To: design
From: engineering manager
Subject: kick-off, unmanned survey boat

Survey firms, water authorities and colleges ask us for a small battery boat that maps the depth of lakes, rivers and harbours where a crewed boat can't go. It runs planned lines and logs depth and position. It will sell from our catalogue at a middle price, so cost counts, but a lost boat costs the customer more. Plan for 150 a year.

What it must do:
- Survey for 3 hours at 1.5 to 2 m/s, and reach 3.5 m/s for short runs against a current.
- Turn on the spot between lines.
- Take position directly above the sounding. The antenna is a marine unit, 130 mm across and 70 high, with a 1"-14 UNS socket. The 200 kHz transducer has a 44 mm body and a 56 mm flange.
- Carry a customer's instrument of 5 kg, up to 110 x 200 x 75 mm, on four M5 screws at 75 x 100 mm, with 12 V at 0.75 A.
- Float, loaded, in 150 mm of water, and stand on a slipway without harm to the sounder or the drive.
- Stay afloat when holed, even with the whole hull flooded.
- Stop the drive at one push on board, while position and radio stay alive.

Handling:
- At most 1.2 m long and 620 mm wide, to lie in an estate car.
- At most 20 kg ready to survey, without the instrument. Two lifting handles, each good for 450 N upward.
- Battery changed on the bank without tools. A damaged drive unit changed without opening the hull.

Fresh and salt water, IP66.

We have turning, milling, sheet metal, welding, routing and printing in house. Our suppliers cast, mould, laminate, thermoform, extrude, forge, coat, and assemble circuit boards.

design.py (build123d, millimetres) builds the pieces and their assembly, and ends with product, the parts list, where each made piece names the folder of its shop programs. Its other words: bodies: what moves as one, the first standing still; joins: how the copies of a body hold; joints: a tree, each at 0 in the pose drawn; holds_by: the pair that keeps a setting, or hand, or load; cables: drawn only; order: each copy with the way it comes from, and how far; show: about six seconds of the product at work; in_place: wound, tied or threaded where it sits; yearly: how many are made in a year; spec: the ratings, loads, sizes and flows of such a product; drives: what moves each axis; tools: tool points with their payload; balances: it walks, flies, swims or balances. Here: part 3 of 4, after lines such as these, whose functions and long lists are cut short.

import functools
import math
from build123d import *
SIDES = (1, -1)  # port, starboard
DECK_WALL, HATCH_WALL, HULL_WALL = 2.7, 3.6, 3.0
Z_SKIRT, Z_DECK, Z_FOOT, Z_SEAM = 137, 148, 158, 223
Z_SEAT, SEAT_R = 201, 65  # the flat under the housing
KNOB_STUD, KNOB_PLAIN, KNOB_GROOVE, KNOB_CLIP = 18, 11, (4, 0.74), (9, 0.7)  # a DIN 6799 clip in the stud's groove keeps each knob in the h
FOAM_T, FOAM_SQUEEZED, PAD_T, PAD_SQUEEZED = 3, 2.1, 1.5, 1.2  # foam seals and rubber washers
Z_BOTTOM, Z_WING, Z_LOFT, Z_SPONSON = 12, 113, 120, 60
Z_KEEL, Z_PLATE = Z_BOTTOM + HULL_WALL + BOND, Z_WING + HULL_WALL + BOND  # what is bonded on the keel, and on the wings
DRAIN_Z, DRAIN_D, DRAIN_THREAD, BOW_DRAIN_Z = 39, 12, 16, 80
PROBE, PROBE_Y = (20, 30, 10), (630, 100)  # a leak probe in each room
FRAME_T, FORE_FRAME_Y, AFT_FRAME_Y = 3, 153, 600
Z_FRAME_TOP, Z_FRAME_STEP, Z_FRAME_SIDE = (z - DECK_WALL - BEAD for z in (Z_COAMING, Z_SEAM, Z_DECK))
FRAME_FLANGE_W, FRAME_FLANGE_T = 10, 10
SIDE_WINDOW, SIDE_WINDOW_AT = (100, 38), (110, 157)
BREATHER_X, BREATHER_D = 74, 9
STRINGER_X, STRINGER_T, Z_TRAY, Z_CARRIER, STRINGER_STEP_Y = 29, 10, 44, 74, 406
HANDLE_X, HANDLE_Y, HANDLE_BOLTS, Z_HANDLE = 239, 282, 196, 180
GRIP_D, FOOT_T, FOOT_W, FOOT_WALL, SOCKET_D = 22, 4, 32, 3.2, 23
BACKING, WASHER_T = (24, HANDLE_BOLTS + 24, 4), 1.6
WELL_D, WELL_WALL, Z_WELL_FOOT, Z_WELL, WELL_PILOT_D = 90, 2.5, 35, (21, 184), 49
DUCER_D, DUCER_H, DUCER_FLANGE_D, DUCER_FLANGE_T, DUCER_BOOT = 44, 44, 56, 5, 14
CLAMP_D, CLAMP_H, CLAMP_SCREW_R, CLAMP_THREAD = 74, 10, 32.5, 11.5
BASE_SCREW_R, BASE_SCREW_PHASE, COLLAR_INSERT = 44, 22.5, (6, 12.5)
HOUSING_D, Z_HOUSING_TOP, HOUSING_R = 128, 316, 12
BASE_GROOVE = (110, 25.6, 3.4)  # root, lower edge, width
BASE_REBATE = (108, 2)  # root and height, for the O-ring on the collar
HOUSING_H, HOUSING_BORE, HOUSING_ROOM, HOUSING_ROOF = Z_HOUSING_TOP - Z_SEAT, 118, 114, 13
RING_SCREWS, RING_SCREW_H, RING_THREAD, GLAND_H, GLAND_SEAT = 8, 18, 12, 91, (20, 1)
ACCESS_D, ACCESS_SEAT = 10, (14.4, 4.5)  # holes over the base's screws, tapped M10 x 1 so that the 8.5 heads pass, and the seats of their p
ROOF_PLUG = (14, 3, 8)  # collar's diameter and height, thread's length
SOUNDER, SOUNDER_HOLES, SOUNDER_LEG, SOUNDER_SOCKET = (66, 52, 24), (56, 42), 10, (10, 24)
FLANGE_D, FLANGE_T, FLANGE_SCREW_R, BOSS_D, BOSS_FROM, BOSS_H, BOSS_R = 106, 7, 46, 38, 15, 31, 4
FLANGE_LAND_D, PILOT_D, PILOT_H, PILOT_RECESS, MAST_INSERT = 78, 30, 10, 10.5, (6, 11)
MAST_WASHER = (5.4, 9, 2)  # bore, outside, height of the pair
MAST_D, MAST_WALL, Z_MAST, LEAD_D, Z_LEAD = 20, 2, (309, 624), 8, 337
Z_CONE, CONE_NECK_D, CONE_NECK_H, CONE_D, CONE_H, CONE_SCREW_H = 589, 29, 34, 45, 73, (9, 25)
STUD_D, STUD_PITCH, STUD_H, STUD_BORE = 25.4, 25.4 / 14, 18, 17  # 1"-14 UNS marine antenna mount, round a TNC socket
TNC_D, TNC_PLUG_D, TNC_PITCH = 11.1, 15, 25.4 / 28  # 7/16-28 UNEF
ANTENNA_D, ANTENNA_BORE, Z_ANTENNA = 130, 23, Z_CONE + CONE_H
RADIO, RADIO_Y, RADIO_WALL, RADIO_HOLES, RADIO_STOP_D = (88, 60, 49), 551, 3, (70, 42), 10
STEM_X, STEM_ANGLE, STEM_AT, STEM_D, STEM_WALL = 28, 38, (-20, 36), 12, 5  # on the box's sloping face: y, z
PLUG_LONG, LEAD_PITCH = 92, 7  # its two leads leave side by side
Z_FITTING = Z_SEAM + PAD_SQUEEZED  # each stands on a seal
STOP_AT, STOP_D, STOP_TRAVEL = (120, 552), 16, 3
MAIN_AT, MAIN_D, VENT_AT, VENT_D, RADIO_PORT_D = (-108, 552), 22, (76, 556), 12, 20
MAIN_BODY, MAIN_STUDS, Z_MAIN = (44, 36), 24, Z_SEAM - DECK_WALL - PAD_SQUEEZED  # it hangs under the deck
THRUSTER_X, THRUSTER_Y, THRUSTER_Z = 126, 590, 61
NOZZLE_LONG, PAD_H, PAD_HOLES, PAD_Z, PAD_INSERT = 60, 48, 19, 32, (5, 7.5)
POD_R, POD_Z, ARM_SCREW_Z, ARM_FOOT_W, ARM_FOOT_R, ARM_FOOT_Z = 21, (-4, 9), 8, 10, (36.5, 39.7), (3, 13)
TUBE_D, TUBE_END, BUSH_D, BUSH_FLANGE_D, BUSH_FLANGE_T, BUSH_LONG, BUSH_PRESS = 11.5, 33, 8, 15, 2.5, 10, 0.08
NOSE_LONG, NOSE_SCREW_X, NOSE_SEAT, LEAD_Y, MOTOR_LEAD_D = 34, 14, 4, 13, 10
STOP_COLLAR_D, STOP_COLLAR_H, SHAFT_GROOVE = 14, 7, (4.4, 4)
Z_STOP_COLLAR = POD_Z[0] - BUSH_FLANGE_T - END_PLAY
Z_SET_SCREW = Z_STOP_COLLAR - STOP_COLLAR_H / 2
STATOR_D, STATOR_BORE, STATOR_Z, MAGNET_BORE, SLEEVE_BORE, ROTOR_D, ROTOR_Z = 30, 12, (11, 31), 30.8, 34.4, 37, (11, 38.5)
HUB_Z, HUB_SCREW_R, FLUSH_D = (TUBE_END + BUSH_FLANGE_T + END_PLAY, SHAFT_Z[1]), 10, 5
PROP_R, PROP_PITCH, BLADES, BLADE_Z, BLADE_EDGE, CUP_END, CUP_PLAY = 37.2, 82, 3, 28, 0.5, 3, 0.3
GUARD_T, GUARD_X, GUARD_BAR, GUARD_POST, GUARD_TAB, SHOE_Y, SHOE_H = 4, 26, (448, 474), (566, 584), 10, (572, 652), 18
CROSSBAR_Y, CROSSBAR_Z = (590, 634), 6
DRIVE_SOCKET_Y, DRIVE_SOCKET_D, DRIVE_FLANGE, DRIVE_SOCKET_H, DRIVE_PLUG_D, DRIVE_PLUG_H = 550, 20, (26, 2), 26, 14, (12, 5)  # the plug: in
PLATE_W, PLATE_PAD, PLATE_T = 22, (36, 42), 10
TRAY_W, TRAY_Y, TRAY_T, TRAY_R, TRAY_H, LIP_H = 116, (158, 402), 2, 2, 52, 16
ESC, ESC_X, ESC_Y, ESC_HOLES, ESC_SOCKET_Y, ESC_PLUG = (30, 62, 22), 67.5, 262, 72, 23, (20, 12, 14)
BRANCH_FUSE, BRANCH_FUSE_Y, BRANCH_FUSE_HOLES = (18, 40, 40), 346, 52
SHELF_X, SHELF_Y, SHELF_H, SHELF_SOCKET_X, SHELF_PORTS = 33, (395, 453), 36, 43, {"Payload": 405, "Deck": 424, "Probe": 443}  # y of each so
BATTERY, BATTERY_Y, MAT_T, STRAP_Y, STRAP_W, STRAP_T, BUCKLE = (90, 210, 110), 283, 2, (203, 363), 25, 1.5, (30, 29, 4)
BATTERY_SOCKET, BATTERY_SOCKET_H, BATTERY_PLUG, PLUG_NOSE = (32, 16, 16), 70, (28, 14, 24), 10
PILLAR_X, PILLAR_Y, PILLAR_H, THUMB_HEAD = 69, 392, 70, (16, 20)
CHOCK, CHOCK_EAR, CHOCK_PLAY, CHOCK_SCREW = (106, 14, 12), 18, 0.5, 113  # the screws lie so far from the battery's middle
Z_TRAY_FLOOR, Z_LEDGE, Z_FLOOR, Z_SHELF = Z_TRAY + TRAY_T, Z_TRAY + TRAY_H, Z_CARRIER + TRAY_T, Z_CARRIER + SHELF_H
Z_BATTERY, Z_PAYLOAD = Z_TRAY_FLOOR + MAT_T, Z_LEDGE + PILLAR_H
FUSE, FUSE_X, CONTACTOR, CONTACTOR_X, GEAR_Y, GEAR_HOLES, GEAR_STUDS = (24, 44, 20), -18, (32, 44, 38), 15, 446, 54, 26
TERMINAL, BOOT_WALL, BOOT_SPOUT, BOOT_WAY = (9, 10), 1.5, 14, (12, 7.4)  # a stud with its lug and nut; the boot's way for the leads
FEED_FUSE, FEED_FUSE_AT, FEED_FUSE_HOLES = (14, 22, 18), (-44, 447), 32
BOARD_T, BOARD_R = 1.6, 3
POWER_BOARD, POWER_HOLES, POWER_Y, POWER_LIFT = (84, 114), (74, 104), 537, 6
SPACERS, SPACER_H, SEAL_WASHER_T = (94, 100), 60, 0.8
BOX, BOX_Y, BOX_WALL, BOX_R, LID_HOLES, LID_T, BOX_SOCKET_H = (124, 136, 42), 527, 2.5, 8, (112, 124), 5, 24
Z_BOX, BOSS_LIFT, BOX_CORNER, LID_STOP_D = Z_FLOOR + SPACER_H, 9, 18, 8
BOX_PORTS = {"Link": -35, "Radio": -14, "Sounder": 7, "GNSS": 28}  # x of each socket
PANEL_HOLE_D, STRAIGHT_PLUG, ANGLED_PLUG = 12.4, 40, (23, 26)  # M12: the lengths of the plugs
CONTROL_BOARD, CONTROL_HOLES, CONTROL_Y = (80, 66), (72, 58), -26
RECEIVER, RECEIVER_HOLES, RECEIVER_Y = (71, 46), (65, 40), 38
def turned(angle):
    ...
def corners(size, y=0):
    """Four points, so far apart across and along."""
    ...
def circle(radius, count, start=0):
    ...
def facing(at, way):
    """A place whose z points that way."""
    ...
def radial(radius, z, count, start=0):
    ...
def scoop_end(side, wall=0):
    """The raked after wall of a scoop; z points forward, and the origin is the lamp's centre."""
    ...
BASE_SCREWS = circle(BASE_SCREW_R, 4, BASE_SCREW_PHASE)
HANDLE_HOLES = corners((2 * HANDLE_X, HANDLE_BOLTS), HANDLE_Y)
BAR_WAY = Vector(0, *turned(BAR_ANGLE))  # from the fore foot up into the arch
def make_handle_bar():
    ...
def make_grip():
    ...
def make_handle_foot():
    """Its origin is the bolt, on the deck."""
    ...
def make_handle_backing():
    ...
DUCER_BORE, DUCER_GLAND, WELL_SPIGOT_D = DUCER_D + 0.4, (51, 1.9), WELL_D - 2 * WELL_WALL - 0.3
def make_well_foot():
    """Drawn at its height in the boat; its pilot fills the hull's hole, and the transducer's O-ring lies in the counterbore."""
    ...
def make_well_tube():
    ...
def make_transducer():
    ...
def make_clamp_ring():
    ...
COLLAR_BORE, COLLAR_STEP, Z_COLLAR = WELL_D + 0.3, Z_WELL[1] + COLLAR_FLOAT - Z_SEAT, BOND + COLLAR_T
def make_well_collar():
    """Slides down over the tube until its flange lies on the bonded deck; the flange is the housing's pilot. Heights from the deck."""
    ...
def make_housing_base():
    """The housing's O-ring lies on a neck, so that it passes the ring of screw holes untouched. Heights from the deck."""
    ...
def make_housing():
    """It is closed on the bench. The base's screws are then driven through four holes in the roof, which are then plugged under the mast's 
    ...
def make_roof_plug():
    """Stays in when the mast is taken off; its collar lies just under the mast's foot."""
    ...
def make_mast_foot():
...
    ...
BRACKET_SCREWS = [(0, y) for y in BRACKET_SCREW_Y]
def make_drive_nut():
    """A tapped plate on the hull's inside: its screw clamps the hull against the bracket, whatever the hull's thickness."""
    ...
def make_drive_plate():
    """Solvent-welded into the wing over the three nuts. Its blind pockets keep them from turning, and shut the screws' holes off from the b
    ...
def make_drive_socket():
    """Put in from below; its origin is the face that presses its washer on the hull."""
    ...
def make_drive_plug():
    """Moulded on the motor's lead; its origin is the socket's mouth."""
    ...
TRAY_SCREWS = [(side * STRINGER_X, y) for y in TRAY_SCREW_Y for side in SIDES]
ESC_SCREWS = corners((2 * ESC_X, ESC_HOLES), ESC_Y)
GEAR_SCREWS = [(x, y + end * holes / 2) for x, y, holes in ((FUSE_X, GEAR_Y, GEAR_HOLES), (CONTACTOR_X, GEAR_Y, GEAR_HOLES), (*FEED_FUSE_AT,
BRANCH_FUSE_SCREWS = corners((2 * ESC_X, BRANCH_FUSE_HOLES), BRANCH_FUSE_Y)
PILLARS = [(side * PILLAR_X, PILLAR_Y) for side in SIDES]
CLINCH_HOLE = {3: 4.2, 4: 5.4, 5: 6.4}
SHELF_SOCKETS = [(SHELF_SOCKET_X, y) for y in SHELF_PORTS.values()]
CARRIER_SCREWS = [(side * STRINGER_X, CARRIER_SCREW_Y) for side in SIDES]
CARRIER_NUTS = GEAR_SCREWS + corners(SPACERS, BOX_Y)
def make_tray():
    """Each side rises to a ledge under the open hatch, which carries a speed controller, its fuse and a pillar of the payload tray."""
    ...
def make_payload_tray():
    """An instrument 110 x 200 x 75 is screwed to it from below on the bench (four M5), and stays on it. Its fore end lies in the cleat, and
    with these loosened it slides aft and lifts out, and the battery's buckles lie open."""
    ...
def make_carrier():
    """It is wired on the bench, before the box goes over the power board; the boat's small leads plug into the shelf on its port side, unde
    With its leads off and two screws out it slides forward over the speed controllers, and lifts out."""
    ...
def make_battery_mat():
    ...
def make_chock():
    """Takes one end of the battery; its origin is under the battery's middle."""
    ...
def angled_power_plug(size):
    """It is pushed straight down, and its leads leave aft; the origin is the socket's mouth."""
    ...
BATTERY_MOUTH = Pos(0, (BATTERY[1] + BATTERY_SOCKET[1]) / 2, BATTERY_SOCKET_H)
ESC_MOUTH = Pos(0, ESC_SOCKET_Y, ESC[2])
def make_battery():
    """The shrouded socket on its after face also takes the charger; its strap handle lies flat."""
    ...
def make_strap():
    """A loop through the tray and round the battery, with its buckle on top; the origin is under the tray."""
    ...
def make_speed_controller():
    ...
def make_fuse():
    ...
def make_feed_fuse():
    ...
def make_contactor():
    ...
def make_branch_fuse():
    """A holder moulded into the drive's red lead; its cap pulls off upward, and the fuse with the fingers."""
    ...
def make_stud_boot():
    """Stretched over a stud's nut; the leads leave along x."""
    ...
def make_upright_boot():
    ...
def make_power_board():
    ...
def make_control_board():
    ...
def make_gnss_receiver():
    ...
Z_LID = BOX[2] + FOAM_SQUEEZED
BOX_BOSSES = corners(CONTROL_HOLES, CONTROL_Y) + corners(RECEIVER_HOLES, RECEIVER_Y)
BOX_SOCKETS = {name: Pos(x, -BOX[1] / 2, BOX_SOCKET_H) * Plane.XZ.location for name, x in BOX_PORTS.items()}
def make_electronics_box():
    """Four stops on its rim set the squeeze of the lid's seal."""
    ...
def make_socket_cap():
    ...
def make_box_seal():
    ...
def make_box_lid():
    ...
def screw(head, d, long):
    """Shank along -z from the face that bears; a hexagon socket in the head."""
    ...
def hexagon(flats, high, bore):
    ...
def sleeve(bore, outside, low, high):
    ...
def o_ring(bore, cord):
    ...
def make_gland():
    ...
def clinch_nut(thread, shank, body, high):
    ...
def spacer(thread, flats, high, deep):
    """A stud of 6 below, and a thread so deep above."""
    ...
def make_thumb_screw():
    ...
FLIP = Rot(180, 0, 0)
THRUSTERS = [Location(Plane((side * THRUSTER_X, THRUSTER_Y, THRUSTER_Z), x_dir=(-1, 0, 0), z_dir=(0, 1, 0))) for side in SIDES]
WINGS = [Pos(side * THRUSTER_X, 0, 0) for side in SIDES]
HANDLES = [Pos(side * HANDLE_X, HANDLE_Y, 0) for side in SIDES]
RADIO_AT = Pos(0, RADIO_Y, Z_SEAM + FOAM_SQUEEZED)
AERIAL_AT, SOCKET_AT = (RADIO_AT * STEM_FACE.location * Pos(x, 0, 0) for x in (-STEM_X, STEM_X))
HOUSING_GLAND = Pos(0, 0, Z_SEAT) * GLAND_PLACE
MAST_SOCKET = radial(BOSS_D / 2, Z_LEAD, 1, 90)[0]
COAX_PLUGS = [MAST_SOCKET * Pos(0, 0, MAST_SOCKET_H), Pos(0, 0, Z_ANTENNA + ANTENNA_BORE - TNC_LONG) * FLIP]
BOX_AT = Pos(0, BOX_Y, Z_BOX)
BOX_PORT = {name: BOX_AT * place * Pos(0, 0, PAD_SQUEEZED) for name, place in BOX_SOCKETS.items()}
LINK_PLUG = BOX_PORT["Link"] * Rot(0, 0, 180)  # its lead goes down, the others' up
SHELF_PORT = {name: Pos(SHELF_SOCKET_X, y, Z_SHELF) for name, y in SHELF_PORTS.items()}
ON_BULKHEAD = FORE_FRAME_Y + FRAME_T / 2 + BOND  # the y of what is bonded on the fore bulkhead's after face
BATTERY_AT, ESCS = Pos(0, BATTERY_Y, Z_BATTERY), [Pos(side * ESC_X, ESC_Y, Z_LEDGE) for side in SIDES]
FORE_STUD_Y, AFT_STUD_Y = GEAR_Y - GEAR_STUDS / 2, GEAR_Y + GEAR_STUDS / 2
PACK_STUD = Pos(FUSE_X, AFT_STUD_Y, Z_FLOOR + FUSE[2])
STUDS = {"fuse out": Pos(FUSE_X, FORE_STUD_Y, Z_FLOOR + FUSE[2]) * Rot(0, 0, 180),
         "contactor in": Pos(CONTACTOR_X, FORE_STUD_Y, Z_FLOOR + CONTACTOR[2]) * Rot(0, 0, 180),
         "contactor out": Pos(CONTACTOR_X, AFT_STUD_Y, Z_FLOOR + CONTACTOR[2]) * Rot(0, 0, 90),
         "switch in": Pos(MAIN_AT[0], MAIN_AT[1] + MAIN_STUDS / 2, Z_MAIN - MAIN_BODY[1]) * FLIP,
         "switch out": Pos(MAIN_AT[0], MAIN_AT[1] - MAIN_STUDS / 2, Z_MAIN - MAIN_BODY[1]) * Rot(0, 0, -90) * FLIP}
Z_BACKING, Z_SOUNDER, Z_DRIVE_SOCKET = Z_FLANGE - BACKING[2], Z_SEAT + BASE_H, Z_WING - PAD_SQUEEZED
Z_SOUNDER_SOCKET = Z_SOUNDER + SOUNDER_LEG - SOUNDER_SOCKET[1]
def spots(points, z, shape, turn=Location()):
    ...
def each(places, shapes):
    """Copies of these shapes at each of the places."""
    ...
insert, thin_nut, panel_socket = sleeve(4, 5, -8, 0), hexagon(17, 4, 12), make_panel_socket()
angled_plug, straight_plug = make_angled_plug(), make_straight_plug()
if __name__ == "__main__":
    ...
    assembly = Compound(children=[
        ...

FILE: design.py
        *each(HANDLES, Pos(0, 0, Z_HANDLE) * make_handle_bar()),  # Handle bar
        *each(HANDLES, Pos(0, 0, Z_HANDLE) * make_grip()),  # Grip
        *each([h * Rot(0, 0, turn) * Pos(0, -HANDLE_BOLTS / 2, Z_DECK) for h in HANDLES for turn in (0, 180)], make_handle_foot()),  # Handle foot
        *each(HANDLES, Pos(0, 0, Z_BACKING) * make_handle_backing()),  # Handle backing
        *spots(HANDLE_HOLES, Z_DECK + FOOT_T, sleeve(6.4, 12, 0, WASHER_T)),  # Handle washer
        *spots(HANDLE_HOLES, Z_DECK + FOOT_T + WASHER_T, screw("button", 6, 16)),  # Handle bolt
        Location() * make_well_foot(),  # Well foot-1
        Pos(0, 0, Z_WELL[0]) * make_well_tube(),  # Well tube-1
        Pos(0, 0, Z_WELL_FOOT - DUCER_GLAND[1] / 2) * o_ring(44, 2.5),  # Transducer ring-1
        Pos(0, 0, Z_BOTTOM) * make_transducer(),  # Transducer-1
        Pos(0, 0, Z_WELL_FOOT) * make_clamp_ring(),  # Clamp ring-1
        *spots(circle(CLAMP_SCREW_R, 4), Z_WELL_FOOT + CLAMP_H, screw("cap", 4, 20)),  # Clamp screw
        Pos(0, 0, Z_SEAT) * make_well_collar(),  # Well collar-1
        *spots(BASE_SCREWS, Z_SEAT + Z_COLLAR, sleeve(5, COLLAR_INSERT[0], -10, 0)),  # Collar insert
        Pos(0, 0, Z_SEAT + Z_COLLAR + BASE_REBATE[1] / 2) * o_ring(BASE_REBATE[0], 2.5),  # Base ring-1
        Pos(0, 0, Z_SEAT) * make_housing_base(),  # Housing base-1
        *spots(BASE_SCREWS, Z_SOUNDER, screw("cap", 5, 40)),  # Base screw
        Pos(0, 0, Z_SEAT + BASE_GROOVE[1] + BASE_GROOVE[2] / 2) * o_ring((BASE_GROOVE[0] + HOUSING_ROOM) / 2 - 2.5, 2.5),  # Housing ring-1
        Pos(0, 0, Z_SOUNDER) * make_sounder(),  # Sounder module-1
        Pos(0, 0, Z_SOUNDER_SOCKET) * FLIP * make_transducer_plug(),  # Transducer plug-1
        *spots(corners(SOUNDER_HOLES), Z_SOUNDER + SOUNDER_LEG + 3, screw("cap", 3, 20)),  # Sounder screw
        Pos(0, 0, Z_SOUNDER + SOUNDER_LEG + SOUNDER[2]) * cased(36, 36, 14),  # Attitude sensor-1
        Pos(0, 0, Z_SEAT) * make_housing(),  # Housing-1
        *each(radial(HOUSING_D / 2, Z_SEAT + RING_SCREW_H, RING_SCREWS), screw("sunk", 4, 16)),  # Housing screw
        HOUSING_GLAND * sleeve(12, 18, 0, PAD_T),  # Gland washer-1
        HOUSING_GLAND * Pos(0, 0, PAD_SQUEEZED) * make_gland(),  # Housing gland-1
        *spots(BASE_SCREWS, Z_HOUSING_TOP - ACCESS_SEAT[1], sleeve(ACCESS_D, ROOF_PLUG[0], 0, PAD_T)),  # Roof washer
        *spots(BASE_SCREWS, Z_HOUSING_TOP - ACCESS_SEAT[1] + PAD_SQUEEZED, make_roof_plug()),  # Roof plug
        Pos(0, 0, Z_HOUSING_TOP) * make_mast_foot(),  # Mast foot-1
        *spots(circle(FLANGE_SCREW_R, 4, 45), Z_HOUSING_TOP, sleeve(5, MAST_INSERT[0], -10, 0)),  # Mast insert
        *spots(circle(FLANGE_SCREW_R, 4, 45), Z_HOUSING_TOP + FLANGE_T, sleeve(*MAST_WASHER[:2], 0, MAST_WASHER[2])),  # Mast washer
        *spots(circle(FLANGE_SCREW_R, 4, 45), Z_HOUSING_TOP + FLANGE_T + MAST_WASHER[2], screw("cap", 5, 16)),  # Mast screw
        Pos(0, 0, Z_MAST[0]) * make_mast(),  # Mast-1
        MAST_SOCKET * make_mast_socket(),  # Mast socket-1
        *each(COAX_PLUGS, make_coax_plug()),  # Coax plug
        Pos(0, 0, Z_CONE) * make_cone(),  # Cone-1
        *each([radial(MAST_D / 2 + 4, Z_CONE + z, 1, 90)[0] for z in CONE_SCREW_H], screw("set", 4, 4)),  # Cone screw
        Pos(0, 0, Z_ANTENNA) * make_antenna_base(),  # Antenna base-1
        Pos(0, 0, Z_ANTENNA) * make_antenna_dome(),  # Antenna dome-1
        *each([scoop_end(side).location for side in SIDES], make_lamp()),  # Lamp
        Pos(0, RADIO_Y, Z_SEAM) * make_radio_seal(),  # Radio seal-1
        RADIO_AT * make_radio_box(),  # Radio box-1
        *spots(corners(RADIO_HOLES, RADIO_Y), Z_SEAM, insert, FLIP),  # Radio insert
        *spots(corners(RADIO_HOLES, RADIO_Y), Z_SEAM - DECK_WALL, screw("button", 4, 10), FLIP),  # Radio screw
        RADIO_AT * Pos(0, RADIO[1] / 2 - RADIO_WALL, 23) * Rot(90, 0, 0) * cased(56, 34, 13),  # Radio modem-1
        AERIAL_AT * make_aerial(),  # Aerial-1
        SOCKET_AT * make_socket(),  # Sensor socket-1
        *each([AERIAL_AT, SOCKET_AT], Pos(0, 0, -STEM_WALL) * FLIP * hexagon(15, 3, STEM_D)),  # Stem nut
        SOCKET_AT * make_plug(),  # Sensor plug-1
        Pos(*STOP_AT, Z_SEAM) * sleeve(STOP_D, 27, 0, PAD_T),  # Stop washer-1
        Pos(*STOP_AT, Z_FITTING) * make_stop_body(),  # Stop switch-1
        Pos(*STOP_AT, Z_FITTING) * make_stop_button(),  # Stop button-1
        Pos(*STOP_AT, Z_SEAM - DECK_WALL) * FLIP * hexagon(20, 4, STOP_D),  # Stop nut-1
        Pos(*MAIN_AT, Z_MAIN) * sleeve(MAIN_D, 36, 0, PAD_T),  # Switch washer-1
        Pos(*MAIN_AT, Z_MAIN) * make_main_switch(),  # Main switch-1
        Pos(*MAIN_AT, Z_SEAM) * hexagon(28, 5, MAIN_D),  # Switch nut-1
        Pos(*VENT_AT, Z_SEAM) * sleeve(VENT_D, 18, 0, PAD_T),  # Vent washer-1
        Pos(*VENT_AT, Z_FITTING) * make_vent(),  # Vent-1
        Pos(*VENT_AT, Z_SEAM - DECK_WALL) * FLIP * thin_nut,  # Vent nut-1
        *each(THRUSTERS, make_nozzle()),  # Nozzle
        *each(THRUSTERS, [facing((x, PAD_H, z), (0, 1, 0)) * sleeve(4, PAD_INSERT[0], -6, 0) for x, z in PAD_SCREWS]),  # Pad insert
        *each(THRUSTERS, make_stator_base()),  # Stator base
        *each(THRUSTERS, each([Pos(0, 0, POD_Z[0] - BUSH_FLANGE_T), Pos(0, 0, TUBE_END + BUSH_FLANGE_T) * FLIP], make_bush())),  # Bush
        *each(THRUSTERS, Pos(0, 0, STATOR_Z[0]) * make_stator()),  # Stator
        *each(THRUSTERS, Pos(0, 0, ROTOR_Z[0]) * make_magnet_ring()),  # Magnet ring
        *each(THRUSTERS, make_rotor_hub()),  # Rotor hub
        *each(THRUSTERS, make_shaft()),  # Shaft
        *each(THRUSTERS, Pos(0, 0, Z_STOP_COLLAR - STOP_COLLAR_H) * make_shaft_collar()),  # Shaft collar
        *each(THRUSTERS, radial(SHAFT_GROOVE[0] / 2 + 4, Z_SET_SCREW, 1, -90)[0] * screw("set", 3, 4)),  # Set screw
        THRUSTERS[0] * make_port_propeller(),  # Port propeller-1
        THRUSTERS[1] * make_starboard_propeller(),  # Starboard propeller-1
        *each(THRUSTERS, spots(HUB_SCREWS, HUB_Z[1] + CUP_END, screw("button", 3, 10))),  # Propeller screw
        *each(THRUSTERS, Pos(0, 0, POD_Z[0]) * make_nose_cone()),  # Nose cone
        *each(THRUSTERS, spots(circle(NOSE_SCREW_X, 2), POD_Z[0] - NOSE_SEAT, screw("pan", 2.9, 13), FLIP)),  # Nose screw
        *each(THRUSTERS, each(ARM_SCREWS, screw("pan", 2.9, 13))),  # Arm screw
        *each(WINGS, Pos(0, 0, Z_BRACKET) * make_bracket()),  # Bracket
        *each([wing * Pos(side * GUARD_X - GUARD_T / 2, 0, 0) * Plane.YZ.location for wing in WINGS for side in SIDES], make_guard()),  # Guard
        *each(WINGS, Pos(0, sum(CROSSBAR_Y) / 2, CROSSBAR_Z) * make_crossbar()),  # Crossbar
        *each(WINGS, spots(BRACKET_PADS, Z_WING, screw("sunk", 4, 10))),  # Pad screw
        *each(WINGS, spots(BRACKET_SCREWS, Z_BRACKET, screw("button", 5, 12), FLIP)),  # Bracket screw
        *each(WINGS, Pos(0, 0, Z_PLATE) * make_drive_plate()),  # Drive plate
        *each(WINGS, spots(BRACKET_SCREWS, Z_WING + HULL_WALL, make_drive_nut())),  # Drive nut
        *each(WINGS, Pos(0, DRIVE_SOCKET_Y, Z_DRIVE_SOCKET) * sleeve(DRIVE_SOCKET_D, DRIVE_FLANGE[0], 0, PAD_T)),  # Drive socket washer
        *each(WINGS, Pos(0, DRIVE_SOCKET_Y, Z_DRIVE_SOCKET) * make_drive_socket()),  # Drive socket
        *each(WINGS, Pos(0, DRIVE_SOCKET_Y, Z_PLATE + PLATE_T) * hexagon(26, 6, DRIVE_SOCKET_D)),  # Drive socket nut
        *each(WINGS, Pos(0, DRIVE_SOCKET_Y, Z_DRIVE_SOCKET - DRIVE_FLANGE[1]) * make_drive_plug()),  # Drive plug
        Pos(0, 0, Z_TRAY) * make_tray(),  # Tray-1
        *spots(ESC_SCREWS + BRANCH_FUSE_SCREWS, Z_LEDGE - TRAY_T, clinch_nut(3, CLINCH_HOLE[3], 6.3, 1.5), FLIP),  # Ledge nut
        *each(ESCS, make_speed_controller()),  # Speed controller
        *spots(ESC_SCREWS, Z_LEDGE + 3, screw("button", 3, 8)),  # Controller screw
        *each(ESCS, ESC_MOUTH * angled_power_plug(ESC_PLUG)),  # Controller plug
        *spots([(side * ESC_X, BRANCH_FUSE_Y) for side in SIDES], Z_LEDGE, make_branch_fuse()),  # Branch fuse
        *spots(BRANCH_FUSE_SCREWS, Z_LEDGE + 3, screw("button", 3, 8)),  # Branch fuse screw
        *spots(PILLARS, Z_LEDGE - TRAY_T, clinch_nut(5, CLINCH_HOLE[5], 8.7, 2), FLIP),  # Pillar nut
        *spots(PILLARS, Z_LEDGE, spacer(5, 8, PILLAR_H, 14)),  # Pillar

        *each([Pos(0, BATTERY_Y, Z_TRAY_FLOOR) * Rot(0, 0, turn) for turn in (0, 180)], make_chock()),  # Chock
        *spots(TRAY_SCREWS, Z_TRAY_FLOOR + CHOCK[2], screw("pan", 3.5, 25)),  # Chock screw
        Pos(0, 0, Z_CARRIER) * make_carrier(),  # Carrier-1
        *spots(CARRIER_SCREWS, Z_CARRIER, insert),  # Carrier insert
        *spots(CARRIER_SCREWS, Z_FLOOR, screw("button", 4, 10)),  # Carrier screw
        *spots(CARRIER_NUTS, Z_CARRIER, clinch_nut(4, CLINCH_HOLE[4], 7.9, 2), FLIP),  # Carrier nut
        *spots(corners(POWER_HOLES, POWER_Y), Z_CARRIER, sleeve(3, CLINCH_HOLE[3], 0, TRAY_T + POWER_LIFT)),  # Standoff
        SHELF_PORT["Payload"] * panel_socket,  # Payload socket-1
        SHELF_PORT["Deck"] * panel_socket,  # Deck socket-1
        SHELF_PORT["Probe"] * panel_socket,  # Probe socket-1
        SHELF_PORT["Payload"] * make_socket_cap(),  # Payload cap-1
        SHELF_PORT["Deck"] * straight_plug,  # Deck plug-1
        SHELF_PORT["Probe"] * straight_plug,  # Probe plug-1
        *spots(SHELF_SOCKETS, Z_SHELF - TRAY_T, hexagon(15, 3, 12), FLIP),  # Shelf nut
        Pos(0, BATTERY_Y, Z_TRAY_FLOOR) * make_battery_mat(),  # Battery mat-1
        BATTERY_AT * make_battery(),  # Battery-1
        BATTERY_AT * BATTERY_MOUTH * angled_power_plug(BATTERY_PLUG),  # Battery plug-1
        Pos(0, 0, Z_PAYLOAD) * make_payload_tray(),  # Payload tray-1
        *spots(PILLARS, Z_PAYLOAD + TRAY_T, make_thumb_screw()),  # Thumb screw
        *spots([(0, y) for y in STRAP_Y], Z_TRAY, make_strap()),  # Strap
        Pos(*FEED_FUSE_AT, Z_FLOOR) * make_feed_fuse(),  # Feed fuse-1
        Pos(FUSE_X, GEAR_Y, Z_FLOOR) * make_fuse(),  # Fuse-1
        Pos(CONTACTOR_X, GEAR_Y, Z_FLOOR) * make_contactor(),  # Contactor-1
        *each(STUDS.values(), make_stud_boot()),  # Stud boot
        PACK_STUD * make_upright_boot(),  # Upright boot-1
        *spots(GEAR_SCREWS, Z_FLOOR + 3, screw("button", 4, 8)),  # Gear screw
        Pos(0, POWER_Y, Z_FLOOR + POWER_LIFT) * make_power_board(),  # Power board-1
        *spots(corners(POWER_HOLES, POWER_Y), Z_FLOOR + POWER_LIFT + BOARD_T, screw("button", 3, 6)),  # Power board screw
        *spots(corners(SPACERS, BOX_Y), Z_FLOOR, spacer(4, 7, SPACER_H, 10)),  # Spacer
        BOX_AT * make_electronics_box(),  # Electronics box-1
        *spots(corners(SPACERS, BOX_Y), Z_BOX + BOX_WALL, sleeve(4.3, 9, 0, SEAL_WASHER_T)),  # Box washer
        *spots(corners(SPACERS, BOX_Y), Z_BOX + BOX_WALL + SEAL_WASHER_T, screw("button", 4, 10)),  # Box screw
        *each([BOX_AT], each([Pos(x, y, BOSS_LIFT) for x, y in BOX_BOSSES] + [Pos(x, y, Z_LID) for x, y in corners(LID_HOLES)], sleeve(3, 4, -6, 0))),  # Box insert
        *each([BOX_AT * place for place in BOX_SOCKETS.values()], sleeve(12, 18, 0, PAD_T)),  # Socket washer
        BOX_PORT["Link"] * panel_socket,  # Link socket-1
        BOX_PORT["GNSS"] * panel_socket,  # GNSS socket-1
        BOX_PORT["Radio"] * panel_socket,  # Radio socket-1
        BOX_PORT["Sounder"] * panel_socket,  # Sounder socket-1
        LINK_PLUG * angled_plug,  # Link plug-1
        BOX_PORT["GNSS"] * angled_plug,  # GNSS plug-1
        BOX_PORT["Radio"] * angled_plug,  # Radio plug-1
        BOX_PORT["Sounder"] * angled_plug,  # Sounder plug-1
        *each([BOX_AT * place for place in BOX_SOCKETS.values()], Pos(0, 0, -BOX_WALL) * FLIP * hexagon(15, 3, 12)),  # Socket nut
        BOX_AT * Pos(0, CONTROL_Y, BOSS_LIFT) * make_control_board(),  # Control board-1
        BOX_AT * Pos(0, RECEIVER_Y, BOSS_LIFT) * make_gnss_receiver(),  # GNSS receiver-1
        *each([BOX_AT], spots(BOX_BOSSES, BOSS_LIFT + BOARD_T, screw("button", 3, 6))),  # Board screw
        BOX_AT * Pos(0, 0, BOX[2]) * make_box_seal(),  # Box seal-1
        BOX_AT * Pos(0, 0, Z_LID) * make_box_lid(),  # Box lid-1
        *each([BOX_AT], spots(corners(LID_HOLES), Z_LID + LID_T, screw("button", 3, 10))),  # Lid screw
    ])


# ---------------------------------------------------------------- wiring

# Sockets on the power board and on the control board, from each board's centre
POWER_PLUGS = {"bus": (15, -48), "return": (-15, -48), "feed": (0, -48), "coil": (27, -49), "link": (-24, -36), "drive": (32, -23), "drive return": (32, -8), "pulse": (36, 14),
               "Payload": (36, 32), "Deck": (12, 51), "Probe": (-12, 51)}
CONTROL_PLUGS = {"link": (16, -24), "radio": (-16, -24), "receiver": (0, 27), "sounder": (-33, 8)}
LINK = ["+12V", "GND", "+5V", "GND", "ARM", "LAMP", "PORT", "STARBOARD", "VOLTS", "BUS_VOLTS", "RUN", "LEAK"]  # the cores between the two boards


def cable(d, colour, *points):
    """A run through points (x, y, z); a point may carry the run's direction there as three more numbers."""
    spots_ = [Vector(p[:3]) for p in points]
    ways = [Vector(p[3:]) if len(p) > 3 else (spots_[min(k + 1, len(points) - 1)] - spots_[max(k - 1, 0)]) for k, p in enumerate(points)]
    return {"d": d, "finish": f"{colour} rubber", "through": [["hull", list(at), list(way.normalized())] for at, way in zip(spots_, ways)]}


def power_plug(name, way, side=1, high=8):
    x, y = POWER_PLUGS[name]
    return (side * x, POWER_Y + y, Z_FLOOR + POWER_LIFT + BOARD_T + high, *way)


def control_plug(name, way):
    x, y = CONTROL_PLUGS[name]
    return (x, BOX_Y + CONTROL_Y + y, Z_BOX + BOSS_LIFT + BOARD_T + 6, *way)


def end_of(place, z, way=1, y=0):
    """A point along the z of a place, where the run goes with that axis, or against it."""
    return (*(place * Pos(0, y, z)).position, *(Plane(place).z_dir * way))


def coil(radius, start, end, turns):
    """Slack, wound loosely round the mast's line between two heights; it swells to that radius in the middle."""
    count, way = 8 * turns, (0, 0, end - start)
    inner = [(*(radius * turned(180 * k / count)[1] ** 2 * v for v in turned(45 * k)), start + (end - start) * k / count) for k in range(1, count)]
    return [(0, 0, start, *way), *inner, (0, 0, end, *way)]


UP, DOWN, AFT, FORE, PORT, STARBOARD = (0, 0, 1), (0, 0, -1), (0, 1, 0), (0, -1, 0), (1, 0, 0), (-1, 0, 0)
Z_SOUNDER_TOP = Z_SOUNDER + SOUNDER_LEG + SOUNDER[2]
LANYARD_TAG = [(160, 542, 212), (167, 540, 203)]


def pack_pole(x):
    """From a contact in the pack's socket, through the plug and out of its after face."""
    _, y, z = (BATTERY_AT * BATTERY_MOUTH).position
    return [(x, y, z - PLUG_NOSE, *UP), (x, y + BATTERY_PLUG[1] / 2, z + BATTERY_PLUG[2] - 8, *AFT)]


def through_boot(name, way=1, y=0):
    """From a stud out along its boot's spout, or in to it."""
    place = STUDS[name]
    return [(*(place * Pos(x, y, BOOT_WAY[1] / 2)).position, *(Plane(place).x_dir * way)) for x in (TERMINAL[0] / 2 - 1, BOOT_SPOUT)][::way]


def through_notch(side, shift):
    """Out of the bow room, over the bulkhead and its flange."""
    return [(side * (BREATHER_X + shift), y, Z_FRAME_TOP - 1.6, *AFT) for y in (FORE_FRAME_Y - FRAME_T, ON_BULKHEAD + FRAME_FLANGE_T)]


def angled_lead(place):
    knee, arm = ANGLED_PLUG
    return (*(place * Pos(0, arm, knee)).position, *Plane(place).y_dir)


def shelf_plug(name, y=0):
    """Down through a plug on the shelf, to the contacts of its socket."""
    return [end_of(SHELF_PORT[name], z, -1, y) for z in (STRAIGHT_PLUG, 13)]


def up_to_radio(name, dx, dy):
    """One of the three leads that rise from their plugs on the electronics box into the radio box."""
    x, y, z, *_ = start = angled_lead(BOX_PORT[name])
    return [start, (x, y + 16, z + 16, *AFT), (dx, RADIO_Y + dy - 21, z + 16, *AFT), (dx, RADIO_Y + dy, Z_SEAM, *UP)]


def shelf_lead(k, name):
    """From the back of a socket in the shelf, along the carrier and over the power board."""
    y, z, (x_end, y_end, *_) = SHELF_PORTS[name], Z_FLOOR + 6 + 4 * k, power_plug(name, DOWN)
    return cable(3, "grey", end_of(SHELF_PORT[name], -9, -1), (SHELF_SOCKET_X, y + 12, z, *AFT), (SHELF_SOCKET_X - 1, 462, z, -0.1, 1, 0.1), (36, 480, z + 17), (28 - 5 * k, 506, z + 40, *AFT),
                 (x_end, y_end - 20, z + 30), power_plug(name, DOWN, high=6))


def side_cables(s):
    x, z = s * THRUSTER_X, THRUSTER_Z + LEAD_Y
    y_esc, z_top, z_plug = ESC_Y + ESC[1] / 2, Z_DRIVE_SOCKET + DRIVE_SOCKET_H, Z_DRIVE_SOCKET - DRIVE_FLANGE[1] - DRIVE_PLUG_H[1]
    y_lead, z_lead, z_fuse = ESC_Y + ESC_SOCKET_Y + ESC_PLUG[1] / 2, Z_LEDGE + ESC[2] + ESC_PLUG[2] / 2, Z_LEDGE + 20
    bend = z_plug - z
    return [
        cable(MOTOR_LEAD_D, "black", (x, DRIVE_SOCKET_Y, z_plug, *DOWN), (x, DRIVE_SOCKET_Y + bend, z, *AFT), (x, THRUSTER_Y + STATOR_Z[0] - 2, z, *AFT)),
        *[cable(4.5, "blue", (s * 79.5, y_esc, Z_LEDGE + 13 + 5 * k, *AFT), (s * 80, 366, 122 + 5 * k), (s * 80, 432, 126 + 5 * k, *AFT), (s * (106 + 4 * k), 484, 140 + 4 * k),
                (x + s * 5 * k, DRIVE_SOCKET_Y - 20, z_top + 20, *AFT), (x + s * 5 * k, DRIVE_SOCKET_Y, z_top, *DOWN)) for k in (-1, 0, 1)],
        cable(5, "red", (s * 72, y_lead, z_lead, *AFT), (s * 70, BRANCH_FUSE_Y - BRANCH_FUSE[1] / 2, z_fuse, *AFT)),
        cable(5, "red", (s * 63, BRANCH_FUSE_Y + BRANCH_FUSE[1] / 2, z_fuse, *AFT), (s * 61.4, PILLAR_Y, 110, 0, 1, -0.2), (s * 62, 440, 102, *AFT), (s * 60, 484, 104),
              (s * 46, 507, 109, -s, 0.7, 0), power_plug("drive", DOWN, s)),
        cable(5, "black", (s * 61, y_lead, z_lead, *AFT), (s * 55, 326, 118, 0, 1, -0.2), (s * 55, 364, 108, 0, 1, -0.2), (s * 61.4, PILLAR_Y, 102, 0, 1, -0.1), (s * 62, 440, 95, *AFT),
              (s * 62, 494, 98), (s * 47, 522, 108, -s, 0.7, 0), power_plug("drive return", DOWN, s)),
        cable(2.5, "grey", (s * 66, y_lead, z_lead + 4, *AFT), (s * 56, 326, 128, *AFT), (s * 56, 364, 122, 0, 1, -0.1), (s * 61.4, PILLAR_Y, 116, 0, 1, -0.2), (s * 66.5, 440, 100, *AFT),
              (s * 67, 510, 106), (s * 48, 546, 106), power_plug("pulse", DOWN, s)),
    ]


def lamp_lead(s):
    """From a lamp, under the coaming to the after end of the hatch."""
    return [end_of(scoop_end(s).location, -14, -1), (s * 88, 120, 212), (s * 79, 136, 234), *through_notch(s, 1.6), (s * 86, 210, 234), (s * 92, 300, 226, *AFT), (s * 94, 424, 226, *AFT)]


# Rails
#   22.2 V pack, 30 Ah, 100 A: battery - its keyed plug - 80 A fuse - main switch - contactor's input stud, in 10 mm2, each stud under a boot; the return goes to the power board.
#   The pack is unplugged by hand, which makes the whole boat dead, and is charged ashore through the same socket.
#   22.2 V motor bus, 70 A peak: contactor's output - power board, where two suppressors clamp it at 42 V - a 6 mm2 pair to each 50 V speed controller's plug,
#   with a 40 A fuse in a 60 A holder beside the controller, under the hatch.
#   Motor phases, 35 A peak, in 4 mm2 all the way: controller - bullet plugs under the hatch - the potted cores of the drive socket - drive plug and its 3 x 4 mm2 lead - stator.
#   22.2 V logic feed, 0.75 mm2: the 3 A feed fuse stands beside the 80 A fuse, and is fed from the contactor's input stud in 2.5 mm2; it stays live after a stop.
#   12 V, 2 A, from the power board: contactor coil, lamps, 0.75 A for a payload, and through the link the radio modem and the sounder.
#   5 V, 2 A, from the power board, and 3.3 V, 0.3 A, on the control board: processor, log memory, GNSS receiver.
# Loads and inputs
#   Speed controllers: pulse lead from the power board, in the same plug; they read the back-EMF, so there is no encoder, and no brake.
#   Both pulses pass a gate on the power board that only the 12 V behind the stop switch opens, so a stop takes them away without the processor.
#   Contactor coil: switched by Q1 on the power board, in series with the stop switch, which cuts both drives.
#   Precharge: while the stop switch is shut, Q3 fills the bus through 22 ohm; the processor arms at 90 % of the pack's voltage, and reports a bus that stays up after a stop.
#   Lamps (Q2 on the power board) and stop switch: the deck plug. Both leak probes: the probe plug. These, pack and bus voltage go through the link to the processor.
#   Transducer and attitude sensor: fed by the sounder module, then the sounder lead and the sensor plug to the control board. Antenna: its coax, the same plug, GNSS receiver.
#   Radio modem: radio lead to the control board, coax to the aerial. A payload brings its own lead to the capped socket in the carrier's shelf.
# All that ends on the power board is wired on the bench and stays with the carrier. In the boat there are only plugs and the main switch's two lugs to fit, all under the open hatch;
# each of those leads has a service loop of 250, and the runs are drawn short
CABLES = [
    cable(7, "red", *pack_pole(-7), (-14, 434, 133, -0.2, 1, -0.1), end_of(PACK_STUD, TERMINAL[1] + 3, -1), end_of(PACK_STUD, TERMINAL[1] - 1, -1)),
    cable(7, "red", *through_boot("fuse out"), (-57, 438, 109), (-70, 466, 127), (-72, 530, 142), (-74, 560, 162), *through_boot("switch in", -1)),
    cable(7, "red", *through_boot("switch out"), (-98, 490, 174), (-76, 448, 146), (-50, FORE_STUD_Y - 2, 119, 1, 0, -0.2), *through_boot("contactor in", -1, 2)),
    cable(7, "red", through_boot("contactor out")[0], power_plug("bus", DOWN)),
    cable(7, "black", *pack_pole(7), (2, 436, 133), (-5, 466, 124), power_plug("return", (-0.1, 0.1, -1))),
    cable(3.5, "red", *through_boot("contactor in", y=-3.8), (-28, 440, 113), (FEED_FUSE_AT[0], FEED_FUSE_AT[1] - 6, Z_FLOOR + FEED_FUSE[2], *DOWN)),
    cable(2.5, "red", (FEED_FUSE_AT[0], FEED_FUSE_AT[1] + 6, Z_FLOOR + FEED_FUSE[2], *UP), (-40, 465, 103), (-26, 474, 100), (-6, 478, 103), power_plug("feed", DOWN, high=10)),
    cable(3, "grey", (CONTACTOR_X + 11, GEAR_Y + CONTACTOR[1] / 2, 106, *AFT), power_plug("coil", DOWN, high=6)),
    cable(6, "grey", angled_lead(LINK_PLUG), (BOX_PORTS["Link"], 453, 116, *AFT), (-29, 482, 113, 0.2, 1, -0.1), power_plug("link", DOWN, high=6)),
    *[shelf_lead(k, name) for k, name in enumerate(SHELF_PORTS)],
    cable(3, "grey", *lamp_lead(1), (82, 446, 210), (54, 432, 178), *shelf_plug("Deck", -2)),
    cable(3, "grey", *lamp_lead(-1), (-80, 451, 238), (-46, 456, 243, *PORT), (40, 456, 243, *PORT), (58, 448, 214), (47, 430, 180), *shelf_plug("Deck")),
    cable(3, "grey", (*STOP_AT, Z_FITTING - 32, *DOWN), (112, 534, 172), (84, 470, 176), (56, 436, 170), *shelf_plug("Deck", 2)),
    cable(2.5, "grey", (0, PROBE_Y[0], Z_KEEL + PROBE[2], *UP), (24, 624, 90), (66, 614, 146), (76, AFT_FRAME_Y, SIDE_WINDOW_AT[1], *FORE), (69, 470, 166), (54, 448, 164),
          *shelf_plug("Probe", 1.5)),
    cable(2.5, "grey", (0, PROBE_Y[1], Z_KEEL + PROBE[2], *UP), (26, 130, 76), (52, 147.5, 114, 0.2, 0, 1), (66, 147.5, 196, 0.1, 0, 1), (71, 141, 232, *UP), *through_notch(1, -1.6),
          (83, 210, 232), (89, 300, 224, *AFT), (90, 424, 223, *AFT), (80, 450, 204), (54, 444, 176), *shelf_plug("Probe", -1.5)),
    cable(4, "grey", *up_to_radio("Radio", -5, 2), (0, 565, 236, *AFT)),
    cable(2.5, "black", *up_to_radio("GNSS", 6, -1), (18, 551, 237), end_of(SOCKET_AT, -9, y=-2)),
    cable(3.5, "grey", *up_to_radio("Sounder", 0, -4), (12, 551, 245), end_of(SOCKET_AT, -9, y=2)),
    # Inside the electronics box: a flat lead or a coax from each socket's back
    cable(2, "grey", end_of(BOX_PORT["Link"], -9, -1), (-24, 488, 169), (6, 490, 169, *PORT), control_plug("link", (0, -0.4, -1))),
    cable(2, "grey", end_of(BOX_PORT["Radio"], -9, -1), control_plug("radio", DOWN)),
    cable(2, "grey", end_of(BOX_PORT["Sounder"], -9, -1), (-2, 492, 163), (-24, 506, 164), control_plug("sounder", DOWN)),
    cable(2.5, "black", end_of(BOX_PORT["GNSS"], -9, -1), (25, 500, 170), (12, 542, 168, *AFT), (12, 556, Z_BOX + BOSS_LIFT + 9, *DOWN)),
    cable(3, "grey", (0, 556, Z_BOX + BOSS_LIFT + 9, *UP), (0, 542, 167, *FORE), control_plug("receiver", DOWN)),
    cable(2, "black", end_of(AERIAL_AT, -9, -1), (-22, 565, 254, *AFT)),
    # The transducer's lead lies coiled in the well, so that it is plugged in with the housing held beside the boat
    cable(4, "black", *coil(30, Z_BOTTOM + DUCER_H + DUCER_BOOT, Z_SOUNDER_SOCKET - 24, 2), (0, 0, Z_SOUNDER_SOCKET, *UP)),
    cable(2, "grey", (18, 0, Z_SOUNDER_TOP + 9, *PORT), (25, 0, Z_SOUNDER_TOP, *DOWN)),
    cable(6, "black", (-23, -14, Z_SOUNDER_TOP, *UP), (-18, 10, 291), (0, 50, Z_SEAT + GLAND_H, *AFT), (0, 90, Z_SEAT + GLAND_H, *AFT), (6, 170, 304),
          (20, 300, 317), (28, 416, 325, *AFT), end_of(SOCKET_AT, PLUG_LONG, -1, -LEAD_PITCH / 2)),
    # The mast socket's pigtail has slack in the tube, so that its plug is drawn out of the stud and screwed on the antenna first
    cable(2.5, "black", end_of(COAX_PLUGS[1], TNC_PLUG_LONG), *coil(6, Z_MAST[1], Z_LEAD + 11, 11), end_of(MAST_SOCKET, -8)),
    cable(6, "black", end_of(COAX_PLUGS[0], TNC_PLUG_LONG), (1, 108, 320), (5, 185, 319), (14, 270, 324), (27, 412, 334, *AFT), end_of(SOCKET_AT, PLUG_LONG, -1, LEAD_PITCH / 2)),
    cable(2.5, "black", (STOP_AT[0] + 4, STOP_AT[1], Z_FITTING + 27, 1, 0, 0.8), (137, 551, 252), (149, 547, 232), LANYARD_TAG[0]),  # lanyard
    cable(5, "black", *LANYARD_TAG),
    *side_cables(1),
    *side_cables(-1),
]

# ---------------------------------------------------------------- product


def made(name, material, finish):
    return {name: {"folder": name.lower().replace(" ", "_"), "material": material, "finish": finish}}


def bought(name, what, finish, material, grams, *threads):
    listed = [{"male": male, "d": d, "pitch": pitch, "from": [0, 0, a], "to": [0, 0, b]} for male, d, pitch, a, b in threads]
    return {name: {"bought": what, "finish": finish, "material": material, "grams": grams, **({"threads": listed} if listed else {})}}


def stainless(sizes):
    return {name: {"bought": size, "material": "stainless steel 316", "finish": "stainless steel"} for name, size in sizes.items()}


def sealing_washers(sizes):
    return {name: {"bought": f"sealing washer {bore} x {outside} x {PAD_T}", "finish": "black rubber", "material": "rubber EPDM", "grams": round((outside ** 2 - bore ** 2) * PAD_T / 1000, 1)}
            for name, (bore, outside) in sizes.items()}


def copies(name, count, batch=1):
    """The copies of one batch: the first is to port, the second to starboard."""
    return [f"{name}-{(batch - 1) * count + k + 1}" for k in range(count)]


def put(names, way=UP, travel=40, **more):
    return {"put": [names] if isinstance(names, str) else names, "from": list(way), "travel": travel, **more}


def one_by_one(names, places, travel=30):
    """Each copy comes in along the z of its own place."""
    return [put(name, Plane(place).z_dir, travel) for name, place in zip(names, places)]


def joined(names, to, how="glue"):
    return [[name, to, how] for name in names]


def rotor(n):
    return [f"Shaft-{n}", f"Rotor hub-{n}", f"Magnet ring-{n}", f"Shaft collar-{n}", f"Set screw-{n}", PROPELLERS[n - 1], *copies("Propeller screw", 2, n)]


def thruster_steps(n):
    """Thruster and guards go on from below, and the propeller from astern; each comes off again without opening the boat."""
    fore_bush, aft_bush = copies("Bush", 2, n)
    return [
        {"group": f"rotor {n}", "steps": [{"put": [f"Rotor hub-{n}"]}, put(f"Shaft-{n}", AFT, 70), put(f"Magnet ring-{n}", FORE, 60)]},
        {"group": f"pod {n}", "steps": [{"put": [f"Stator base-{n}"]}, put(f"Stator-{n}", AFT), put(fore_bush, FORE), put(aft_bush, AFT), put(f"@rotor {n}", AFT, 70),
                                        put(f"Shaft collar-{n}", FORE), put(f"Set screw-{n}", DOWN), put(f"Nose cone-{n}", FORE), put(copies("Nose screw", 2, n), FORE)]},
        {"group": f"duct {n}", "steps": [{"put": [f"Nozzle-{n}"]}, put(copies("Pad insert", 4, n)), put(f"@pod {n}", FORE, 70),
                                         *one_by_one(copies("Arm screw", 4, n), [THRUSTERS[n - 1] * place for place in ARM_SCREWS])]},
        {"group": f"thruster {n}", "steps": [{"put": [f"Bracket-{n}"]}, put(copies("Guard", 2, n), DOWN), put(f"Crossbar-{n}", DOWN), put(f"@duct {n}", AFT, 150), put(copies("Pad screw", 4, n))]},
        put(f"@thruster {n}", DOWN, 120), put(copies("Bracket screw", 3, n), DOWN),
        {"put": [f"Drive plug-{n}"], "path": [[0, 0, -18], [0, -25, 0], [0, 0, -110]]},
        put(PROPELLERS[n - 1], AFT, 70), put(copies("Propeller screw", 2, n), AFT),
    ]


def handle_steps(n):
    fore, aft = copies("Handle foot", 2, n)
    return [
        {"group": f"handle {n}", "steps": [{"put": [f"Handle bar-{n}"]}, {"put": [f"Grip-{n}"], "along": f"Handle bar-{n}"}, put(fore, -BAR_WAY), put(aft, (0, BAR_WAY.Y, -BAR_WAY.Z))]},
        put(f"@handle {n}"), put([f"Handle washer-{n}", f"Handle washer-{n + 2}"]), put([f"Handle bolt-{n}", f"Handle bolt-{n + 2}"]),
    ]


BOOTS = {unit: [f"Stud boot-{k + 1}" for k, stud in enumerate(STUDS) if stud.startswith(unit)] for unit in ("fuse", "contactor", "switch")}
PROPELLERS = ["Port propeller-1", "Starboard propeller-1"]
ORANGE, WHITE, BLACK, GREY = "#f2622e plastic", "white plastic", "black plastic", "grey plastic"
ANODISED, BLACK_METAL, STEEL = "aluminium", "black paint", "stainless steel"
ACETAL, ALLOY, SHEET_ALLOY, A4 = "acetal (POM)", "aluminium 6061-T6", "aluminium 5052-H32", "stainless steel 316"
ANTENNA, STOP_SWITCH = "GNSS antenna L1/L2 130 x 70, 5 V, 1-14 UNS mount round its TNC socket", "stop switch with lanyard, normally closed, 24 V 5 A, IP67"
PORT_POLES = {"Link": "12 poles", "GNSS": "coax", "Radio": "4 poles", "Sounder": "6 poles", "Deck": "5 poles", "Probe": "3 poles"}
TURNS = 5400 * 6  # 5400 rpm in degrees a second

product = {
    "name": "Unmanned survey boat",
    "yearly": 150,
    "pieces": {
        **made("Hull", "ASA", ORANGE), **made("Deck", "ASA", ORANGE), **made("Hatch", "ASA", ORANGE),
        **made("Hatch rib", "ABS", GREY), **made("Hatch gasket", "foam", "black foam"), **made("Radio seal", "foam", "white foam"), **made("Box seal", "foam", "black foam"),
        **made("Blind nut", A4, STEEL), **made("Hatch nut", A4, STEEL), **made("Drive nut", A4, STEEL),
        **made("Bulkhead flange", "ABS", GREY), **made("Cleat", "ABS", GREY), **made("Drain socket", "ABS", BLACK),
        **made("Fore bulkhead", "ABS", GREY), **made("Aft bulkhead", "ABS", GREY), **made("Stringer", "ABS", GREY), **made("Runner", "ABS", BLACK),
        **made("Side foam", "foam", "white foam"), **made("Quarter foam", "foam", "white foam"), **made("Bow foam", "foam", "white foam"), **made("Fore foam", "foam", "white foam"),
        **made("Stem foam", "foam", "white foam"), **made("Well foam", "foam", "white foam"), **made("Sponson foam", "foam", "white foam"),
        **made("Handle bar", "aluminium 6061-T4", BLACK_METAL), **made("Handle foot", "PA6-GF30", BLACK), **made("Handle backing", SHEET_ALLOY, ANODISED),
        **made("Well foot", "ABS", GREY), **made("Well tube", "ABS", GREY), **made("Well collar", "ABS", GREY), **made("Clamp ring", ACETAL, WHITE),
        **made("Housing base", ACETAL, WHITE), **made("Housing", ACETAL, WHITE), **made("Mast foot", ALLOY, "white paint"),
        **made("Mast", ALLOY, BLACK_METAL), **made("Cone", ALLOY, BLACK_METAL), **made("Radio box", "PA12", WHITE),
        **made("Nozzle", "PA6-GF30", BLACK), **made("Stator base", "PA12", BLACK), **made("Nose cone", "PA12", BLACK),
        **made("Port propeller", "PA12", GREY), **made("Starboard propeller", "PA12", GREY),
        **made("Bush", "phenolic laminate", "brown plastic"), **made("Shaft", A4, STEEL), **made("Shaft collar", A4, STEEL), **made("Rotor hub", A4, STEEL),
        **made("Bracket", SHEET_ALLOY, BLACK_METAL), **made("Guard", SHEET_ALLOY, BLACK_METAL), **made("Crossbar", SHEET_ALLOY, BLACK_METAL),
        **made("Drive plate", "ABS", GREY), **made("Payload tray", SHEET_ALLOY, ANODISED),
        **made("Tray", SHEET_ALLOY, ANODISED), **made("Carrier", SHEET_ALLOY, ANODISED), **made("Battery mat", "rubber EPDM", "black rubber"), **made("Chock", "ABS", GREY),
        **made("Electronics box", "PA12", GREY), **made("Box lid", "acrylic", "clear"),
        **made("Power board", "FR4", "green plastic"), **made("Control board", "FR4", "green plastic"),
        **bought("Knob", "captive wing knob M6 x 18, stainless stud with a groove for its clip", ORANGE, "PA6", 8, (True, 6, 1, -KNOB_PLAIN, -KNOB_STUD)),
        **bought("Grip", "rubber grip sleeve 16 x 22 x 118", "#4b4f4e rubber", "rubber EPDM", 26),
        **bought("Drain plug", "drain plug M12 x 1.5", BLACK, "PA6", 4, (True, DRAIN_D, 1.5, 0, -DRAIN_THREAD)),
        **bought("Roof plug", "screw plug M10 x 1 with collar 14 and hexagon socket", STEEL, A4, 8, (True, ACCESS_D, 1, 0, -ROOF_PLUG[2])),
        **bought("Mast washer", "wedge-locking washer pair M5, 9 x 2", STEEL, A4, 0.6),
        **sealing_washers({"Drain washer": (12, 20), "Vent washer": (12, 18), "Gland washer": (12, 18), "Socket washer": (12, 18), "Stop washer": (16, 27), "Switch washer": (22, 36),
                           "Drive socket washer": (20, 26), "Roof washer": (ACCESS_D, ROOF_PLUG[0])}),
        **bought("Mast socket", "TNC panel socket on an RG316 pigtail, IP67", STEEL, "brass C360", 12, (True, TNC_D, TNC_PITCH, 3, MAST_SOCKET_H)),
        **bought("Coax plug", "TNC plug with boot, IP67", BLACK, "brass C360", 16, (False, TNC_D, TNC_PITCH, -7, 0)),
        **bought("Transducer plug", "keyed plug, 3 poles, moulded on the transducer's lead", BLACK, "TPU", 8, (False, SOUNDER_SOCKET[0], 0.75, -6, 0)),
        **bought("Drive socket", "keyed bulkhead socket M20, 3 poles, 40 A, IP68, potted on three 4 mm2 cores", BLACK, "PA6", 24,
                 (True, DRIVE_SOCKET_D, 1.5, 0, DRIVE_SOCKET_H), (False, DRIVE_PLUG_D, 1, -DRIVE_FLANGE[1], DRIVE_PLUG_H[0] - DRIVE_FLANGE[1])),
        **bought("Drive plug", "keyed plug with coupling nut, 3 poles, 40 A, IP68, moulded on the motor's lead", BLACK, "PA6", 10, (True, DRIVE_PLUG_D, 1, 0, DRIVE_PLUG_H[0])),
        **bought("Drive socket nut", "lock nut M20 x 1.5", BLACK, "PA6", 2, (False, DRIVE_SOCKET_D, 1.5, 0, 6)),
        **{name: piece for port, poles in PORT_POLES.items() for name, piece in {
            **bought(f"{port} socket", f"keyed M12 panel socket, {poles}, IP67", BLACK, "PA6", 7, (True, 12, 1, 0, -9), (True, 12, 1, 3, 13)),
            **bought(f"{port} plug", f"keyed M12 plug, {poles}, IP67", BLACK, "TPU", 10, (False, 12, 1, 5, 13))}.items()},
        **bought("Payload socket", "keyed M12 panel socket, 4 poles, T-coded, IP67", BLACK, "PA6", 7, (True, 12, 1, 0, -9), (True, 12, 1, 3, 13)),
        **bought("Payload cap", "M12 screw cap for a panel socket, IP67", BLACK, "PA6", 1, (False, 12, 1, 5, 13)),
        **bought("Vent", "membrane vent M12, IP67", BLACK, "PA6", 3, (True, 12, 1.5, 0, -10)),
        **bought("Vent nut", "lock nut M12 x 1.5", BLACK, "PA6", 1, (False, 12, 1.5, 0, 4)),
        **bought("Socket nut", "panel nut M12 x 1", STEEL, A4, 2, (False, 12, 1, 0, 3)),
        **bought("Shelf nut", "panel nut M12 x 1", STEEL, A4, 2, (False, 12, 1, 0, 3)),
        **bought("Stem nut", "panel nut M12 x 1", STEEL, A4, 2, (False, STEM_D, 1, 0, 3)),
        **bought("Stop nut", "panel nut M16 x 1", STEEL, A4, 4, (False, STOP_D, 1, 0, 4)),
        **bought("Switch nut", "panel nut M22 x 1", STEEL, A4, 11, (False, MAIN_D, 1, 0, 5)),
        **bought("Leak probe", "leak probe, two electrodes", "blue plastic", "ABS", 8),
        **bought("Transducer", "echo sounder transducer 200 kHz, potted, flange 56", BLACK, "PVC", 260),
        **bought("Sounder module", "echo sounder module 200 kHz, 12 V 4 W, RS-232", ANODISED, ALLOY, 150,
                 (True, SOUNDER_SOCKET[0], 0.75, SOUNDER_LEG - SOUNDER_SOCKET[1], SOUNDER_LEG - SOUNDER_SOCKET[1] + 8)),
        **bought("Attitude sensor", "inertial sensor with compass, 5 V 0.3 W", "red plastic", "ABS", 30),
        **bought("Antenna base", ANTENNA, BLACK, ALLOY, 230, (False, STUD_D, STUD_PITCH, 0, ANTENNA_BORE), (True, TNC_D, TNC_PITCH, ANTENNA_BORE - TNC_LONG, ANTENNA_BORE)),
        **bought("Antenna dome", ANTENNA, WHITE, "ASA", 150),
        **bought("Lamp", "LED lamp 12 V 0.5 W, 8 mm, IP67", "clear", "PC", 5),
        **bought("Radio modem", "data and control radio modem 2.4 GHz, 12 V 3 W", ANODISED, ALLOY, 55),
        **bought("Aerial", "stub aerial 2.4 GHz, M12 bulkhead", BLACK, "TPU", 30, (True, STEM_D, 1, 0, -9)),
        **bought("Sensor socket", "keyed panel socket, coax and 6 poles, IP67", BLACK, "PA6", 14, (True, STEM_D, 1, 0, -9), (True, 14, 1, 3, 12)),
        **bought("Sensor plug", "keyed plug, coax and 6 poles, IP67, moulded on both leads", BLACK, "PA6", 32, (False, 14, 1, 3, 12)),
        **bought("Stop switch", STOP_SWITCH, BLACK, "PA6", 22, (True, STOP_D, 1, 0, -12)),
        **bought("Stop button", STOP_SWITCH, BLACK, "PA6", 6),
        **bought("Main switch", "battery isolator switch 48 V 100 A, IP67", BLACK, "PA6", 110, (True, MAIN_D, 1, 0, 12)),
        **bought("Stator", "frameless motor stator 30 x 20, potted, 24 V 35 A", "copper", "copper", 78),
        **bought("Magnet ring", "frameless motor magnet rotor 37 x 26, 14 poles", STEEL, "stainless steel 430", 52),
        **bought("Speed controller", "reversible brushless speed controller 50 V 50 A, potted, with a keyed socket", ANODISED, ALLOY, 105),
        **bought("Controller plug", "keyed angled plug, 2 poles of 60 A and 2 for the pulse", "yellow plastic", "PA6", 12),
        **bought("Branch fuse", "MAXI blade fuse 40 A 32 V in its sealed holder, 60 A, with 6 mm2 leads", BLACK, "PA6", 35),
        **bought("Battery", "lithium-ion battery 22.2 V 30 Ah with protection board, thermistor, strap handle and keyed shrouded socket, 100 A", "blue plastic", "ABS", 4200),
        **bought("Battery plug", "keyed angled anti-spark plug, 2 poles, 120 A", "yellow plastic", "PA6", 25),
        **bought("Stud boot", "angled terminal boot for an M5 stud", "red rubber", "rubber EPDM", 2),
        **bought("Upright boot", "straight terminal boot for an M5 stud", "red rubber", "rubber EPDM", 2),
        **bought("Strap", "webbing strap 25 with buckle", "black fabric", "fabric", 25),
        **bought("Fuse", "fuse 80 A 32 V in its holder", BLACK, "PA6", 45),
        **bought("Feed fuse", "blade fuse 3 A 32 V in its sealed holder", BLACK, "PA6", 10),
        **bought("Contactor", "contactor 100 A, normally open, coil 12 V 3 W", BLACK, "PA6", 130),
        **bought("GNSS receiver", "RTK GNSS receiver module 71 x 46, 5 V 1.5 W", ANODISED, ALLOY, 32),
        **bought("Spacer", "hexagon spacer M4 x 60, male and female", ANODISED, ALLOY, 7, (True, 4, 0.7, 0, -6), (False, 4, 0.7, SPACER_H, SPACER_H - 10)),
        **bought("Pillar", "hexagon spacer M5 x 70, male and female", ANODISED, ALLOY, 10, (True, 5, 0.8, 0, -6), (False, 5, 0.8, PILLAR_H, PILLAR_H - 14)),
        **bought("Thumb screw", "high knurled thumb screw M5 x 12, plastic head on a stainless stud", BLACK, "PA6", 6, (True, 5, 0.8, 0, -12)),
